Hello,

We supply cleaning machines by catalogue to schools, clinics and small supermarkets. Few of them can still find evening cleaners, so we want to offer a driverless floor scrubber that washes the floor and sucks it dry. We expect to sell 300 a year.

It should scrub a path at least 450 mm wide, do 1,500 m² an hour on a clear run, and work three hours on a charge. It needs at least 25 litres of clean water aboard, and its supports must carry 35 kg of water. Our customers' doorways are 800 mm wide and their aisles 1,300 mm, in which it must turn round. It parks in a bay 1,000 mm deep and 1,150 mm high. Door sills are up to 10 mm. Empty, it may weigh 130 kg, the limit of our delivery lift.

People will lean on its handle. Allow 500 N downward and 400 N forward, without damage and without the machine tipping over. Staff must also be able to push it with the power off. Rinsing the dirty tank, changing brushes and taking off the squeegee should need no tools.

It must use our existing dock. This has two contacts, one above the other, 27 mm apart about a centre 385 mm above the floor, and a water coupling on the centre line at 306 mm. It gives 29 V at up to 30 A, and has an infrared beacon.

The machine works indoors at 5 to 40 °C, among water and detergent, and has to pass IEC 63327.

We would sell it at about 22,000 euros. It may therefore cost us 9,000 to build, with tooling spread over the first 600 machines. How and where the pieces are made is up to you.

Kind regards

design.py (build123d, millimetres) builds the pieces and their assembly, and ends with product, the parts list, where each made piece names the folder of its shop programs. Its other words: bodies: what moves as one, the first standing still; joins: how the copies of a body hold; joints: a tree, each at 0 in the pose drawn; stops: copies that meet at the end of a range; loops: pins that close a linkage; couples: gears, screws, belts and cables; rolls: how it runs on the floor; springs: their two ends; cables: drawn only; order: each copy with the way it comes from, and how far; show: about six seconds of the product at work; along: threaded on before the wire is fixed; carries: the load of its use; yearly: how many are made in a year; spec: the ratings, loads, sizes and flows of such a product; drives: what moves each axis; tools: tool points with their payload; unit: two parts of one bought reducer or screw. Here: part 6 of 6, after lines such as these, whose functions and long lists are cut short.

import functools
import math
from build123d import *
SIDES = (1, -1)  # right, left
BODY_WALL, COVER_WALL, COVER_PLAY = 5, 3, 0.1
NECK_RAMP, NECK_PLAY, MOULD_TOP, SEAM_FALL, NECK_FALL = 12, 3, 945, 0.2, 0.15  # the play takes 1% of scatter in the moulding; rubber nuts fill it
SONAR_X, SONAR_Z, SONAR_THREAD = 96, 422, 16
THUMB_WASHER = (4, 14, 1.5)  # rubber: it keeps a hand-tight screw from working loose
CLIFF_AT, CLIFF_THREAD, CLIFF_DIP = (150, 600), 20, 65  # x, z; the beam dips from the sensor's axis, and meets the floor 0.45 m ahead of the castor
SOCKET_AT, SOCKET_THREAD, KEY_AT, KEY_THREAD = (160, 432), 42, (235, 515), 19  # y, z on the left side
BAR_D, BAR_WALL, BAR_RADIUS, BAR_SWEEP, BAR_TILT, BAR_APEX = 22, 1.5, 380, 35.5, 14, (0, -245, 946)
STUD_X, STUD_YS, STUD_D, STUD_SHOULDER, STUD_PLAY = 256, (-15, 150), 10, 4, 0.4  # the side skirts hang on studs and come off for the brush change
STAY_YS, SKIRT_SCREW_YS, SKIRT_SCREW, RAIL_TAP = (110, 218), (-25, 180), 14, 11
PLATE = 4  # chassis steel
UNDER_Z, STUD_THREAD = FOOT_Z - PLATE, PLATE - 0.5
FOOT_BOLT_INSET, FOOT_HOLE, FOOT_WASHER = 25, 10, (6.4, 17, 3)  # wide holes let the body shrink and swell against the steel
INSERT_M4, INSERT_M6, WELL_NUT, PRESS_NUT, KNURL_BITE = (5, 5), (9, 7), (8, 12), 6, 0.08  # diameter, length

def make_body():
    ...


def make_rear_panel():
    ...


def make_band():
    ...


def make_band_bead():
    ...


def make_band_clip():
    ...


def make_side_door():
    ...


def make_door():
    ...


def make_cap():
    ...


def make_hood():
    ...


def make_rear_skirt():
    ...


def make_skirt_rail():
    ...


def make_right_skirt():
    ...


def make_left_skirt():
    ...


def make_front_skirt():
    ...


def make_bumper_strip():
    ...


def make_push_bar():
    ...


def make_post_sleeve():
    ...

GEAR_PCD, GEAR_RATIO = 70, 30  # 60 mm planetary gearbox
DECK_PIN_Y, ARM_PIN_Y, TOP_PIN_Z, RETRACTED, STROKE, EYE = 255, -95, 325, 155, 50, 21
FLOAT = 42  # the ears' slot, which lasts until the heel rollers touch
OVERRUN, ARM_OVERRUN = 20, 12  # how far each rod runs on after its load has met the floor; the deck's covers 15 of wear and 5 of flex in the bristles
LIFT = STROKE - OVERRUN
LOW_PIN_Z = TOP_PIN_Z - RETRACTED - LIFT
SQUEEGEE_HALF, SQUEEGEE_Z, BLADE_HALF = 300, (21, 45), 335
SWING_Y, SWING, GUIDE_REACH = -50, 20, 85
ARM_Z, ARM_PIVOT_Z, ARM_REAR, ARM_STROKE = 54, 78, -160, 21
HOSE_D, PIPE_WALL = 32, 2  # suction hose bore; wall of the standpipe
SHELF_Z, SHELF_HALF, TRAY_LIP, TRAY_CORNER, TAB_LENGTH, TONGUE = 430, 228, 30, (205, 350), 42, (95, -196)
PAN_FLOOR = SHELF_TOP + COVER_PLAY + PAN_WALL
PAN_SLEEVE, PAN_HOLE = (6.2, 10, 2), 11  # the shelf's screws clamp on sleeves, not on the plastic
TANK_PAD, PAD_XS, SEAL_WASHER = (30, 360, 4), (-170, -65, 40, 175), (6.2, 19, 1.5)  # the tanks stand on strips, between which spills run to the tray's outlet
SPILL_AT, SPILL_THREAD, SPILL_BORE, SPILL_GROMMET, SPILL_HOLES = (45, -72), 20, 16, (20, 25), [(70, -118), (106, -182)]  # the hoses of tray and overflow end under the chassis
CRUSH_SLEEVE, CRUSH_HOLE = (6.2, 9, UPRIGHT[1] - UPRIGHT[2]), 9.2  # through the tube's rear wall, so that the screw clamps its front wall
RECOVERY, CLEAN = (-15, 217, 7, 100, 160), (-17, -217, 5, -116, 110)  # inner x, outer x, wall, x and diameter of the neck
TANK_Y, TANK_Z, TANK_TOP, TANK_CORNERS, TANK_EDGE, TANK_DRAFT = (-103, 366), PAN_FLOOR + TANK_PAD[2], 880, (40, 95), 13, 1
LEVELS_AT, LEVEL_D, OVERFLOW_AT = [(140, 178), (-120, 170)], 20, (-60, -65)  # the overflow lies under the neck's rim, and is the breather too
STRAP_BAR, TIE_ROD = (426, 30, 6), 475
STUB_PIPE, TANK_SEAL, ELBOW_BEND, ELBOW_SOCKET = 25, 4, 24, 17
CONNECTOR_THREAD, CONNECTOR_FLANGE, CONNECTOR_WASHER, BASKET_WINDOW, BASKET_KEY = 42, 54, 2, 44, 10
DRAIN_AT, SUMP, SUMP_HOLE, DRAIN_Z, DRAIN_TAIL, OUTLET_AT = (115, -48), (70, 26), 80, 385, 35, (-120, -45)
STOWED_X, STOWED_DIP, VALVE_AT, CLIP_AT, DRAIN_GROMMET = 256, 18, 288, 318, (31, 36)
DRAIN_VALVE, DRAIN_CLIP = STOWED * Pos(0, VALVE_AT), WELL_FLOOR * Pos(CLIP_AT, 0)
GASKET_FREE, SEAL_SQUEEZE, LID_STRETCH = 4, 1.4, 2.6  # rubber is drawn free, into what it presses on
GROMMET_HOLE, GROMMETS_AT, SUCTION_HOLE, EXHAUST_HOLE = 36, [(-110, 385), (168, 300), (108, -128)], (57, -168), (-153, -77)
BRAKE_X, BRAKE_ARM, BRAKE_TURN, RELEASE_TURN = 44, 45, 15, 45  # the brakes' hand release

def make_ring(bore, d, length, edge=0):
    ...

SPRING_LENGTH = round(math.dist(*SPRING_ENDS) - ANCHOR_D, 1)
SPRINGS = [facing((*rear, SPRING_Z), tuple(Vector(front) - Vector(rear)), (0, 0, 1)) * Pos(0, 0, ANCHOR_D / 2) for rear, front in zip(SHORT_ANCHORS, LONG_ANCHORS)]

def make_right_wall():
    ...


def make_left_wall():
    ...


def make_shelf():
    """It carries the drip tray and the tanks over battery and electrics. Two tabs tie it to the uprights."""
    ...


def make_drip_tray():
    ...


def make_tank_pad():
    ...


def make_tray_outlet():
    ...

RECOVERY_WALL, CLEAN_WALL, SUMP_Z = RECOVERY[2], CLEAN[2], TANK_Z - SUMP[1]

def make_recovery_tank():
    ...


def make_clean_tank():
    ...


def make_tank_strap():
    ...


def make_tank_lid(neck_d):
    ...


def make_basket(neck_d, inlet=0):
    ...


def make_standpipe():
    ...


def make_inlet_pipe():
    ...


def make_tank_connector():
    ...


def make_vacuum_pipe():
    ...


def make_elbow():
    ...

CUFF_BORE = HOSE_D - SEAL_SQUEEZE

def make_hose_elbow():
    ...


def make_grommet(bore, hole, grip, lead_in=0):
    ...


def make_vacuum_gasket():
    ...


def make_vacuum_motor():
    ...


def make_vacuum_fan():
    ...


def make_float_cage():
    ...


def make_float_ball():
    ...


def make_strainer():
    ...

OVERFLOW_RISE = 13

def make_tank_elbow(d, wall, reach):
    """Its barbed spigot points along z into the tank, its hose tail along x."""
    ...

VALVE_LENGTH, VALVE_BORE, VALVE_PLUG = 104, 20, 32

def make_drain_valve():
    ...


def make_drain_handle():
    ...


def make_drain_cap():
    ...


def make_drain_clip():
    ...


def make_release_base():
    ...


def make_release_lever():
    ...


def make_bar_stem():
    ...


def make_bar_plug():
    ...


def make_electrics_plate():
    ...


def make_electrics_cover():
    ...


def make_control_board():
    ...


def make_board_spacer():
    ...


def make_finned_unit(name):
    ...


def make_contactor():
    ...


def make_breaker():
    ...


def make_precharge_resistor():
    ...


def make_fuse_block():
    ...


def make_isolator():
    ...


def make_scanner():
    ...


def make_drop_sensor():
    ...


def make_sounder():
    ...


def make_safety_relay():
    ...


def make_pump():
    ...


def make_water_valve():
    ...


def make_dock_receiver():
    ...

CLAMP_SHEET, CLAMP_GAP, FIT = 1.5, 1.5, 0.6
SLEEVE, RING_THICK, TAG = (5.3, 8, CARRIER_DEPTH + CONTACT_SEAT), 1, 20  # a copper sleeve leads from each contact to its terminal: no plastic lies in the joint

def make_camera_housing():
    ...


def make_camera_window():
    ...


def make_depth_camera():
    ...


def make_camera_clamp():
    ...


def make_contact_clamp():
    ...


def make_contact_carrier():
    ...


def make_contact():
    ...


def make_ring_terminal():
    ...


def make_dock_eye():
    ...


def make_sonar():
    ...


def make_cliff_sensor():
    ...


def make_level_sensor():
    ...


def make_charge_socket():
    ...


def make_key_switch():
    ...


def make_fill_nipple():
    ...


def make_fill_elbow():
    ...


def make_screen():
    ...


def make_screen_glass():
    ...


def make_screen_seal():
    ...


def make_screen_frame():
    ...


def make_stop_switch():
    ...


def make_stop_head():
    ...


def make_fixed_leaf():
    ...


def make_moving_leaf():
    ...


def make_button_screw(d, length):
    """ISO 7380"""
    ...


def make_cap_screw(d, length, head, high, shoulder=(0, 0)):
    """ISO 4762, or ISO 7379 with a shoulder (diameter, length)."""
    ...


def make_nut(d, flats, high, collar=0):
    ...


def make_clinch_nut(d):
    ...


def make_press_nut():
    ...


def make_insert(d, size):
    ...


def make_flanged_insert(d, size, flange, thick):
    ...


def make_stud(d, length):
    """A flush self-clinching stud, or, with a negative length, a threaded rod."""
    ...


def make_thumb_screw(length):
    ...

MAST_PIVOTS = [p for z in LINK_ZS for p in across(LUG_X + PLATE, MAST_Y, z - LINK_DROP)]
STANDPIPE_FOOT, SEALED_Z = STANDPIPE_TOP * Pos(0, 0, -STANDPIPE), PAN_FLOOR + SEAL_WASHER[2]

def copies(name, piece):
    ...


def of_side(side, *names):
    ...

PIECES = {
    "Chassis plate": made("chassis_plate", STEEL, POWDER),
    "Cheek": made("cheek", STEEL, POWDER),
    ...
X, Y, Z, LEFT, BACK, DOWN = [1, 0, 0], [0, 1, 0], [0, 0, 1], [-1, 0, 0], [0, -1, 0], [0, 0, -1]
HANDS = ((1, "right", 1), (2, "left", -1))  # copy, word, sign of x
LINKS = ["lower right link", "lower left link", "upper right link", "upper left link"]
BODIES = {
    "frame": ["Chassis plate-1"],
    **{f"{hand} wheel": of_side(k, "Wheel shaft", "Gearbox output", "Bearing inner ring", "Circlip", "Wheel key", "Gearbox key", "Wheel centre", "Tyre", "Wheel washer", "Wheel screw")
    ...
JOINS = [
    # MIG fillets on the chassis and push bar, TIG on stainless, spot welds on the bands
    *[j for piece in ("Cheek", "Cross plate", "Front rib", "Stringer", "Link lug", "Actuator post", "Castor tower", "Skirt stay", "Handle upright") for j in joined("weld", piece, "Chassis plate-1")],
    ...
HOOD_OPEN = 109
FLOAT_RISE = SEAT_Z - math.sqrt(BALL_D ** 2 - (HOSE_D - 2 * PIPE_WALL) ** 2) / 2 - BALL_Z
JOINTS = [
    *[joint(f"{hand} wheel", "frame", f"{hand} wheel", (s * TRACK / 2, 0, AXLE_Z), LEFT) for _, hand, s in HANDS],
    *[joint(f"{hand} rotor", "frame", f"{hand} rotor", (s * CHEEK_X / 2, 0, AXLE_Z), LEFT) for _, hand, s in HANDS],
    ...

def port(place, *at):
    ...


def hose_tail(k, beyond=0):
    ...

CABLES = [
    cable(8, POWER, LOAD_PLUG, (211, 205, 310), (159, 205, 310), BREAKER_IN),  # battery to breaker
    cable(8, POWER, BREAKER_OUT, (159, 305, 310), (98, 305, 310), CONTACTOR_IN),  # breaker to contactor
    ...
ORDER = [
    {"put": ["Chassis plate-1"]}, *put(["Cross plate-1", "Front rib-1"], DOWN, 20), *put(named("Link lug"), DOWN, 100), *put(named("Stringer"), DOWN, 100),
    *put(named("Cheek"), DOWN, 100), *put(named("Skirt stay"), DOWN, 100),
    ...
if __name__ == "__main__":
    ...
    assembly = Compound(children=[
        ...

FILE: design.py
        *copies("Battery nut", make_clinch_nut(6)),  # Battery nut
        *copies("Traction driver", make_finned_unit("driver")),  # Traction driver
        *copies("Contactor", make_contactor()),  # Contactor
        *copies("Precharge resistor", make_precharge_resistor()),  # Precharge resistor
        *copies("Breaker", make_breaker()),  # Breaker
        *copies("Fuse block", make_fuse_block()),  # Fuse block
        *copies("Charge isolator", make_isolator()),  # Charge isolator
        *copies("Laser scanner", make_scanner()),  # Laser scanner
        *copies("Drop sensor", make_drop_sensor()),  # Drop sensor
        *copies("Unit screw", make_button_screw(4, 8)),  # Unit screw
        *copies("Dock receiver", make_dock_receiver()),  # Dock receiver
        *copies("Receiver screw", make_button_screw(4, 12)),  # Receiver screw
        *copies("Right wall", make_right_wall()),  # Right wall
        *copies("Left wall", make_left_wall()),  # Left wall
        *copies("Clinch nut", make_clinch_nut(6)),  # Clinch nut
        *copies("Wall screw", make_button_screw(6, 10)),  # Wall screw
        *copies("Water pump", make_pump()),  # Water pump
        *copies("Water valve", make_water_valve()),  # Water valve
        *copies("Converter", make_finned_unit("converter")),  # Converter
        *copies("Safety relay", make_safety_relay()),  # Safety relay
        *copies("Wall unit nut", make_clinch_nut(4)),  # Wall unit nut
        *copies("Wall unit screw", make_button_screw(4, 8)),  # Wall unit screw
        *copies("Electrics plate", make_electrics_plate()),  # Electrics plate
        *copies("Entry grommet", make_grommet(GROMMET_HOLE - 4, GROMMET_HOLE, PLATE)),  # Entry grommet
        *copies("Plate screw", make_button_screw(6, 12)),  # Plate screw
        *copies("Board spacer", make_board_spacer()),  # Board spacer
        *copies("Control board", make_control_board()),  # Control board
        *copies("Board screw", make_button_screw(3, 8)),  # Board screw
        *copies("Electrics cover", make_electrics_cover()),  # Electrics cover
        *copies("Cover screw", make_button_screw(4, 6)),  # Cover screw
        *copies("Shelf", make_shelf()),  # Shelf
        *copies("Drip tray", make_drip_tray()),  # Drip tray
        *copies("Tray sleeve", make_ring(*PAN_SLEEVE)),  # Tray sleeve
        *copies("Sealing washer", make_ring(*SEAL_WASHER)),  # Sealing washer
        *copies("Sump seal", make_grommet(SUMP[0] - SEAL_SQUEEZE, SUMP_HOLE, PAN_FLOOR - SHELF_Z, 2)),  # Sump seal
        *copies("Tray outlet", make_tray_outlet()),  # Tray outlet
        *copies("Outlet nut", make_nut(SPILL_THREAD, 26, 6)),  # Outlet nut
        *copies("Tank pad", make_tank_pad()),  # Tank pad
        *copies("Shelf screw", make_button_screw(6, 16)),  # Shelf screw
        *copies("Tab nut", make_clinch_nut(6)),  # Tab nut
        *copies("Crush sleeve", make_ring(*CRUSH_SLEEVE)),  # Crush sleeve
        *copies("Upright screw", make_button_screw(6, 30)),  # Upright screw
        *copies("Shelf stud", make_stud(4, 16)),  # Shelf stud
        *copies("Shelf unit nut", make_nut(4, 7, 3.2, 5)),  # Shelf unit nut
        *copies("Recovery tank", make_recovery_tank()),  # Recovery tank
        *copies("Clean tank", make_clean_tank()),  # Clean tank
        *copies("Tie rod", make_stud(6, -TIE_ROD)),  # Tie rod
        *copies("Tie nut", make_nut(6, 10, 5.2)),  # Tie nut
        *copies("Tank strap", make_tank_strap()),  # Tank strap
        *copies("Strap nut", make_nut(6, 10, 5.2, 7)),  # Strap nut
        *copies("Float seal", make_grommet(CUFF_BORE, HOSE_D + 2 * TANK_SEAL, RECOVERY_WALL)),  # Float seal
        *copies("Standpipe grommet", make_grommet(HOSE_D, HOSE_D + 2 * TANK_SEAL, PLATE)),  # Standpipe grommet
        *copies("Standpipe", make_standpipe()),  # Standpipe
        *copies("Standpipe elbow", make_elbow()),  # Standpipe elbow
        *copies("Inlet pipe", make_inlet_pipe()),  # Inlet pipe
        *copies("Tank connector", make_tank_connector()),  # Tank connector
        *copies("Connector washer", make_ring(CONNECTOR_THREAD + 0.2, CONNECTOR_FLANGE, CONNECTOR_WASHER)),  # Connector washer
        *copies("Connector nut", make_nut(CONNECTOR_THREAD, 50, 8)),  # Connector nut
        *copies("Outlet seal", make_grommet(STUB_PIPE - SEAL_SQUEEZE, STUB_PIPE + 2 * TANK_SEAL, CLEAN_WALL)),  # Outlet seal
        *copies("Drain seal", make_grommet(STUB_PIPE - SEAL_SQUEEZE, STUB_PIPE + 2 * TANK_SEAL, RECOVERY_WALL)),  # Drain seal
        *copies("Drain elbow", make_tank_elbow(STUB_PIPE, RECOVERY_WALL, SUMP_Z - DRAIN_Z)),  # Drain elbow
        *copies("Drain valve", make_drain_valve()),  # Drain valve
        *copies("Drain handle", make_drain_handle()),  # Drain handle
        *copies("Drain cap", make_drain_cap()),  # Drain cap
        *copies("Drain clip", make_drain_clip()),  # Drain clip
        *copies("Clip screw", make_button_screw(4, 8)),  # Clip screw
        *copies("Clip nut", make_press_nut()),  # Clip nut
        *copies("Drain grommet", make_grommet(*DRAIN_GROMMET, COVER_WALL)),  # Drain grommet
        *copies("Strainer", make_strainer()),  # Strainer
        *copies("Overflow seal", make_grommet(SPILL_BORE - SEAL_SQUEEZE, SPILL_BORE + 2 * TANK_SEAL, CLEAN_WALL)),  # Overflow seal
        *copies("Overflow elbow", make_tank_elbow(SPILL_BORE, CLEAN_WALL, OVERFLOW_RISE)),  # Overflow elbow
        *copies("Debris basket", make_basket(RECOVERY[4], BASKET_WINDOW)),  # Debris basket
        *copies("Fill sieve", make_basket(CLEAN[4])),  # Fill sieve
        *copies("Tank lid", make_tank_lid(CLEAN[4])),  # Tank lid
        *copies("Cleaning lid", make_tank_lid(RECOVERY[4])),  # Cleaning lid
        *copies("Level seal", make_grommet(LEVEL_D - SEAL_SQUEEZE, LEVEL_D + 2 * TANK_SEAL, CLEAN_WALL)),  # Level seal
        *copies("Long level seal", make_grommet(LEVEL_D - SEAL_SQUEEZE, LEVEL_D + 2 * TANK_SEAL, RECOVERY_WALL)),  # Long level seal
        *copies("Level sensor", make_level_sensor()),  # Level sensor
        *copies("Float cage", make_float_cage()),  # Float cage
        *copies("Float ball", make_float_ball()),  # Float ball
        *copies("Vacuum gasket", make_vacuum_gasket()),  # Vacuum gasket
        *copies("Vacuum motor", make_vacuum_motor()),  # Vacuum motor
        *copies("Vacuum fan", make_vacuum_fan()),  # Vacuum fan
        *copies("Vacuum stud", make_stud(6, 20)),  # Vacuum stud
        *copies("Vacuum nut", make_nut(6, 10, 5.2, 7)),  # Vacuum nut
        *copies("Vacuum cuff", make_ring(CUFF_BORE, HOSE_D + 10, 70, 1)),  # Vacuum cuff
        *copies("Vacuum pipe", make_vacuum_pipe()),  # Vacuum pipe
        *copies("Hose elbow", make_hose_elbow()),  # Hose elbow
        *copies("Release base", make_release_base()),  # Release base
        *copies("Release lever", make_release_lever()),  # Release lever
        *copies("Release screw", make_button_screw(4, 8)),  # Release screw
        *copies("Sounder", make_sounder()),  # Sounder
        *copies("Sounder screw", make_button_screw(4, 8)),  # Sounder screw
        *copies("Computer", make_finned_unit("computer")),  # Computer
        *copies("Body", make_body()),  # Body
        *copies("Foot insert", make_flanged_insert(6, (INSERT_M6[0] + KNURL_BITE, INSERT_M6[1]), 18, 2)),  # Foot insert
        *copies("Cover insert", make_insert(4, INSERT_M4)),  # Cover insert
        *copies("Well nut", make_flanged_insert(4, WELL_NUT, 12, NECK_PLAY)),  # Well nut
        *copies("Camera housing", make_camera_housing()),  # Camera housing
        *copies("Camera window", make_camera_window()),  # Camera window
        *copies("Depth camera", make_depth_camera()),  # Depth camera
        *copies("Housing shim", make_ring(3.2, 9, CLAMP_GAP)),  # Housing shim
        *copies("Camera clamp", make_camera_clamp()),  # Camera clamp
        *copies("Camera screw", make_button_screw(3, 10)),  # Camera screw
        *copies("Contact carrier", make_contact_carrier()),  # Contact carrier
        *copies("Contact", make_contact()),  # Contact
        *copies("Contact screw", make_button_screw(5, 8)),  # Contact screw
        *copies("Contact sleeve", make_ring(*SLEEVE)),  # Contact sleeve
        *copies("Ring terminal", make_ring_terminal()),  # Ring terminal
        *copies("Terminal screw", make_button_screw(5, 10)),  # Terminal screw
        *copies("Carrier shim", make_ring(3.2, 9, CLAMP_GAP)),  # Carrier shim
        *copies("Contact clamp", make_contact_clamp()),  # Contact clamp
        *copies("Clamp screw", make_cap_screw(2.9, 9.5, 5.6, 2.4)),  # Clamp screw
        *copies("Sonar", make_sonar()),  # Sonar
        *copies("Sonar nut", make_nut(SONAR_THREAD, 20, 4)),  # Sonar nut
        *copies("Cliff sensor", make_cliff_sensor()),  # Cliff sensor
        *copies("Cliff nut", make_nut(CLIFF_THREAD, 24, 4)),  # Cliff nut
        *copies("Fill nipple", make_fill_nipple()),  # Fill nipple
        *copies("Fill elbow", make_fill_elbow()),  # Fill elbow
        *copies("Charge socket", make_charge_socket()),  # Charge socket
        *copies("Socket nut", make_nut(SOCKET_THREAD, 48, 6)),  # Socket nut
        *copies("Key switch", make_key_switch()),  # Key switch
        *copies("Key nut", make_nut(KEY_THREAD, 23, 3)),  # Key nut
        *copies("Rear skirt", make_rear_skirt()),  # Rear skirt
        *copies("Right skirt", make_right_skirt()),  # Right skirt
        *copies("Left skirt", make_left_skirt()),  # Left skirt
        *copies("Front skirt", make_front_skirt()),  # Front skirt
        *copies("Skirt stud", make_cap_screw(5, STUD_THREAD, 18, 3, (STUD_D, STUD_SHOULDER))),  # Skirt stud
        *copies("Skirt rail", make_skirt_rail()),  # Skirt rail
        *copies("Rail screw", make_button_screw(4, 16)),  # Rail screw
        *copies("Skirt washer", make_ring(*THUMB_WASHER)),  # Skirt washer
        *copies("Skirt screw", make_thumb_screw(SKIRT_SCREW)),  # Skirt screw
        *copies("Foot washer", make_ring(*FOOT_WASHER)),  # Foot washer
        *copies("Foot bolt", make_button_screw(6, 16)),  # Foot bolt
        *copies("Bumper strip", make_bumper_strip()),  # Bumper strip
        *copies("Band", make_band()),  # Band
        *copies("Band bead", make_band_bead()),  # Band bead
        *copies("Band clip", make_band_clip()),  # Band clip
        *copies("Band screw", make_button_screw(4, 10)),  # Band screw
        *copies("Rear panel", make_rear_panel()),  # Rear panel
        *copies("Panel screw", make_button_screw(4, 8)),  # Panel screw
        *copies("Dock camera", make_dock_eye()),  # Dock camera
        *copies("Door", make_door()),  # Door
        *copies("Door screw", make_button_screw(4, 8)),  # Door screw
        *copies("Side door", make_side_door()),  # Side door
        *copies("Thumb washer", make_ring(*THUMB_WASHER)),  # Thumb washer
        *copies("Thumb screw", make_thumb_screw(10)),  # Thumb screw
        *copies("Cap", make_cap()),  # Cap
        *copies("Cap screw", make_button_screw(4, 16)),  # Cap screw
        *copies("Push bar", make_push_bar()),  # Push bar
        *copies("Bar stem", make_bar_stem()),  # Bar stem
        *copies("Bar plug", make_bar_plug()),  # Bar plug
        *copies("Post sleeve", make_post_sleeve()),  # Post sleeve
        *copies("Bar screw", make_button_screw(8, 20)),  # Bar screw
        *copies("Hood", make_hood()),  # Hood
        *copies("Fixed leaf", make_fixed_leaf()),  # Fixed leaf
        *copies("Moving leaf", make_moving_leaf()),  # Moving leaf
        *copies("Cap hinge screw", make_button_screw(4, 10)),  # Cap hinge screw
        *copies("Cap hinge nut", make_press_nut()),  # Cap hinge nut
        *copies("Hood hinge screw", make_button_screw(4, 10)),  # Hood hinge screw
        *copies("Hood hinge nut", make_press_nut()),  # Hood hinge nut
        *copies("Screen", make_screen()),  # Screen
        *copies("Screen glass", make_screen_glass()),  # Screen glass
        *copies("Screen seal", make_screen_seal()),  # Screen seal
        *copies("Screen frame", make_screen_frame()),  # Screen frame
        *copies("Screen screw", make_button_screw(3, 6)),  # Screen screw
        *copies("Stop switch", make_stop_switch()),  # Stop switch
        *copies("Stop head", make_stop_head()),  # Stop head
        *copies("Stop nut", make_ring(22, 29, 6)),  # Stop nut
    ])

SCRUB = {"right brush": 1080, "left brush": 1080, "vacuum fan": 3600}
product = {
    "name": "Autonomous floor scrubber",
    "yearly": 300,
    "pieces": PIECES,
    "bodies": BODIES,
    "joins": JOINS,
    "joints": JOINTS,
    "loops": [*[{"between": [link, "deck"], "at": list(pivot.position), "axis": X} for link, pivot in zip(LINKS[1:], MAST_PIVOTS[1:])],
              {"between": ["deck rod", "deck pin"], "at": [0, DECK_PIN_Y, LOW_PIN_Z], "axis": X},
              {"between": ["squeegee rod", "squeegee pin"], "at": [0, ARM_PIN_Y, LOW_PIN_Z], "axis": X}],
    "couples": [*[{"follows": f"{hand} rotor", "drive": f"{hand} wheel", "ratio": GEAR_RATIO, "between": [f"Traction rotor-{k}", f"Gearbox output-{k}"], "unit": True}
                  for k, hand, _ in HANDS],
                *[{"follows": f"{hand} brake arm", "drive": "brake release", "ratio": BRAKE_TURN / RELEASE_TURN, "cable": True} for _, hand, _ in HANDS]],
    "stops": [*[{"joint": "squeegee swing", "at": s * SWING, "between": ["Carrier-1", "Carrier pivot-2"]} for s in SIDES],
              *[{"joint": name, "at": at, "between": [f"Float pin-{k}", f"{lug}-1"]} for k, name, lug in ((1, "deck float", "Deck ear"), (2, "squeegee float", "Arm ear")) for at in (0, FLOAT)],
              *[{"joint": f"{hand} curtain", "at": at, "between": [f"Splash curtain-{k}", of_side(k, "Curtain sleeve")[0]]} for k, hand, _ in HANDS for at in (0, OVERRUN)],
              {"joint": "float", "at": 0, "between": ["Float ball-1", "Float cage-1"]},
              {"joint": "float", "at": FLOAT_RISE, "between": ["Float ball-1", "Float cage-1"]},
              *[{"joint": "brake release", "at": at, "between": ["Release lever-1", "Release base-1"]} for at in (0, RELEASE_TURN)],
              {"joint": "hood", "at": 0, "between": ["Hood-1", "Cap-1"]},
              {"joint": "hood", "at": HOOD_OPEN, "between": ["Moving leaf-1", "Cap-1"]}],  # the check wire comes taut just before, and takes the pull
    "springs": [{"copy": f"Centring spring-{k}", "from": ["lift arm", list(port(spring, 0, 0, SPRING_LENGTH))], "to": ["squeegee", list(spring.position)]}
                for k, spring in enumerate(SPRINGS, 1)],
    "drives": [*[{"joint": f"{hand} wheel", "by": [f"Traction stator-{k}", f"Traction rotor-{k}"], "rated": 15, "peak": 30, "speed": 600, "brake": True} for k, hand, _ in HANDS],
               *[{"joint": f"{hand} brush", "by": [f"Brush motor-{k}", f"Brush shaft-{k}"], "rated": 7, "peak": 14, "speed": 1080} for k, hand, _ in HANDS],
               *[{"joint": name, "by": [f"Actuator-{k}", f"Actuator rod-{k}"], "rated": 500, "peak": 600, "speed": 10, "brake": True}
                 for k, name in enumerate(("deck lift", "squeegee lift"), 1)],
               {"joint": "vacuum fan", "by": ["Vacuum motor-1", "Vacuum fan-1"], "rated": 0.14, "peak": 0.3, "speed": 102000}],
    "rolls": {"along": Y, "wheels": [*[[f"{hand} wheel", f"Tyre-{k}"] for k, hand, _ in HANDS], ["castor wheel", "Castor wheel-1"],
                                     *[[f"{hand} support wheel", f"Support wheel-{k}"] for k, hand, _ in HANDS]]},
    "tools": [{"on": "Clean tank-1", "at": [sum(CLEAN[:2]) / 2, sum(TANK_Y) / 2, (TANK_Z + TANK_TOP) / 2], "payload_kg": 35}],
    "carries": [{"on": ["Shelf-1"], "newtons": 400}],  # the water
    "cables": CABLES,
    "order": ORDER,
    "show": [{"move": {"deck lift": LIFT, "squeegee lift": ARM_STROKE, "deck float": 0, "squeegee float": 0, "hood": 70}, "seconds": 1},
             {"move": {"deck lift": -OVERRUN, "squeegee lift": -ARM_OVERRUN, "deck float": OVERRUN, "squeegee float": ARM_OVERRUN, "hood": 0}, "seconds": 1},
             *[{"move": {"roll": 250 * k, "squeegee swing": swing, **{name: turns * k for name, turns in SCRUB.items()}}, "seconds": 1.4, "steady": True}
               for k, swing in enumerate((12, -12, 0), 1)]],
    "spec": {"grams": 100000,
             "size": [2 * BLADE_HALF, None, 1030], "volts": 25.6, "watts": 920, "run_hours": 3,  # brushes 410, vacuum 350, traction 80, the rest 80
             "loads": [{"on": "Push bar-1", "newtons": 500, "way": DOWN, "at": list(BAR_APEX)}, {"on": "Push bar-1", "newtons": 400, "way": Y, "at": list(BAR_APEX)}],
             "flows": [{"of": "air", "in": list(port(STANDPIPE_FOOT, 0, 0, 5)), "out": list(hose_tail(0, -5)), "open": {"float": 0}, "shut": {"float": FLOAT_RISE}, "bore": 12},
                       {"of": "air", "in": list(hose_tail(1, -5)), "out": list(hose_tail(2, -5)), "bore": 12},
                       {"of": "water", "in": list(port(DRAIN_VALVE, 0, 5 - VALVE_LENGTH / 2)), "out": list(port(DRAIN_VALVE, 0, VALVE_LENGTH / 2 - 12)),
                        "open": {"drain valve": 90}, "shut": {"drain valve": 0}, "bore": 18}]},
}
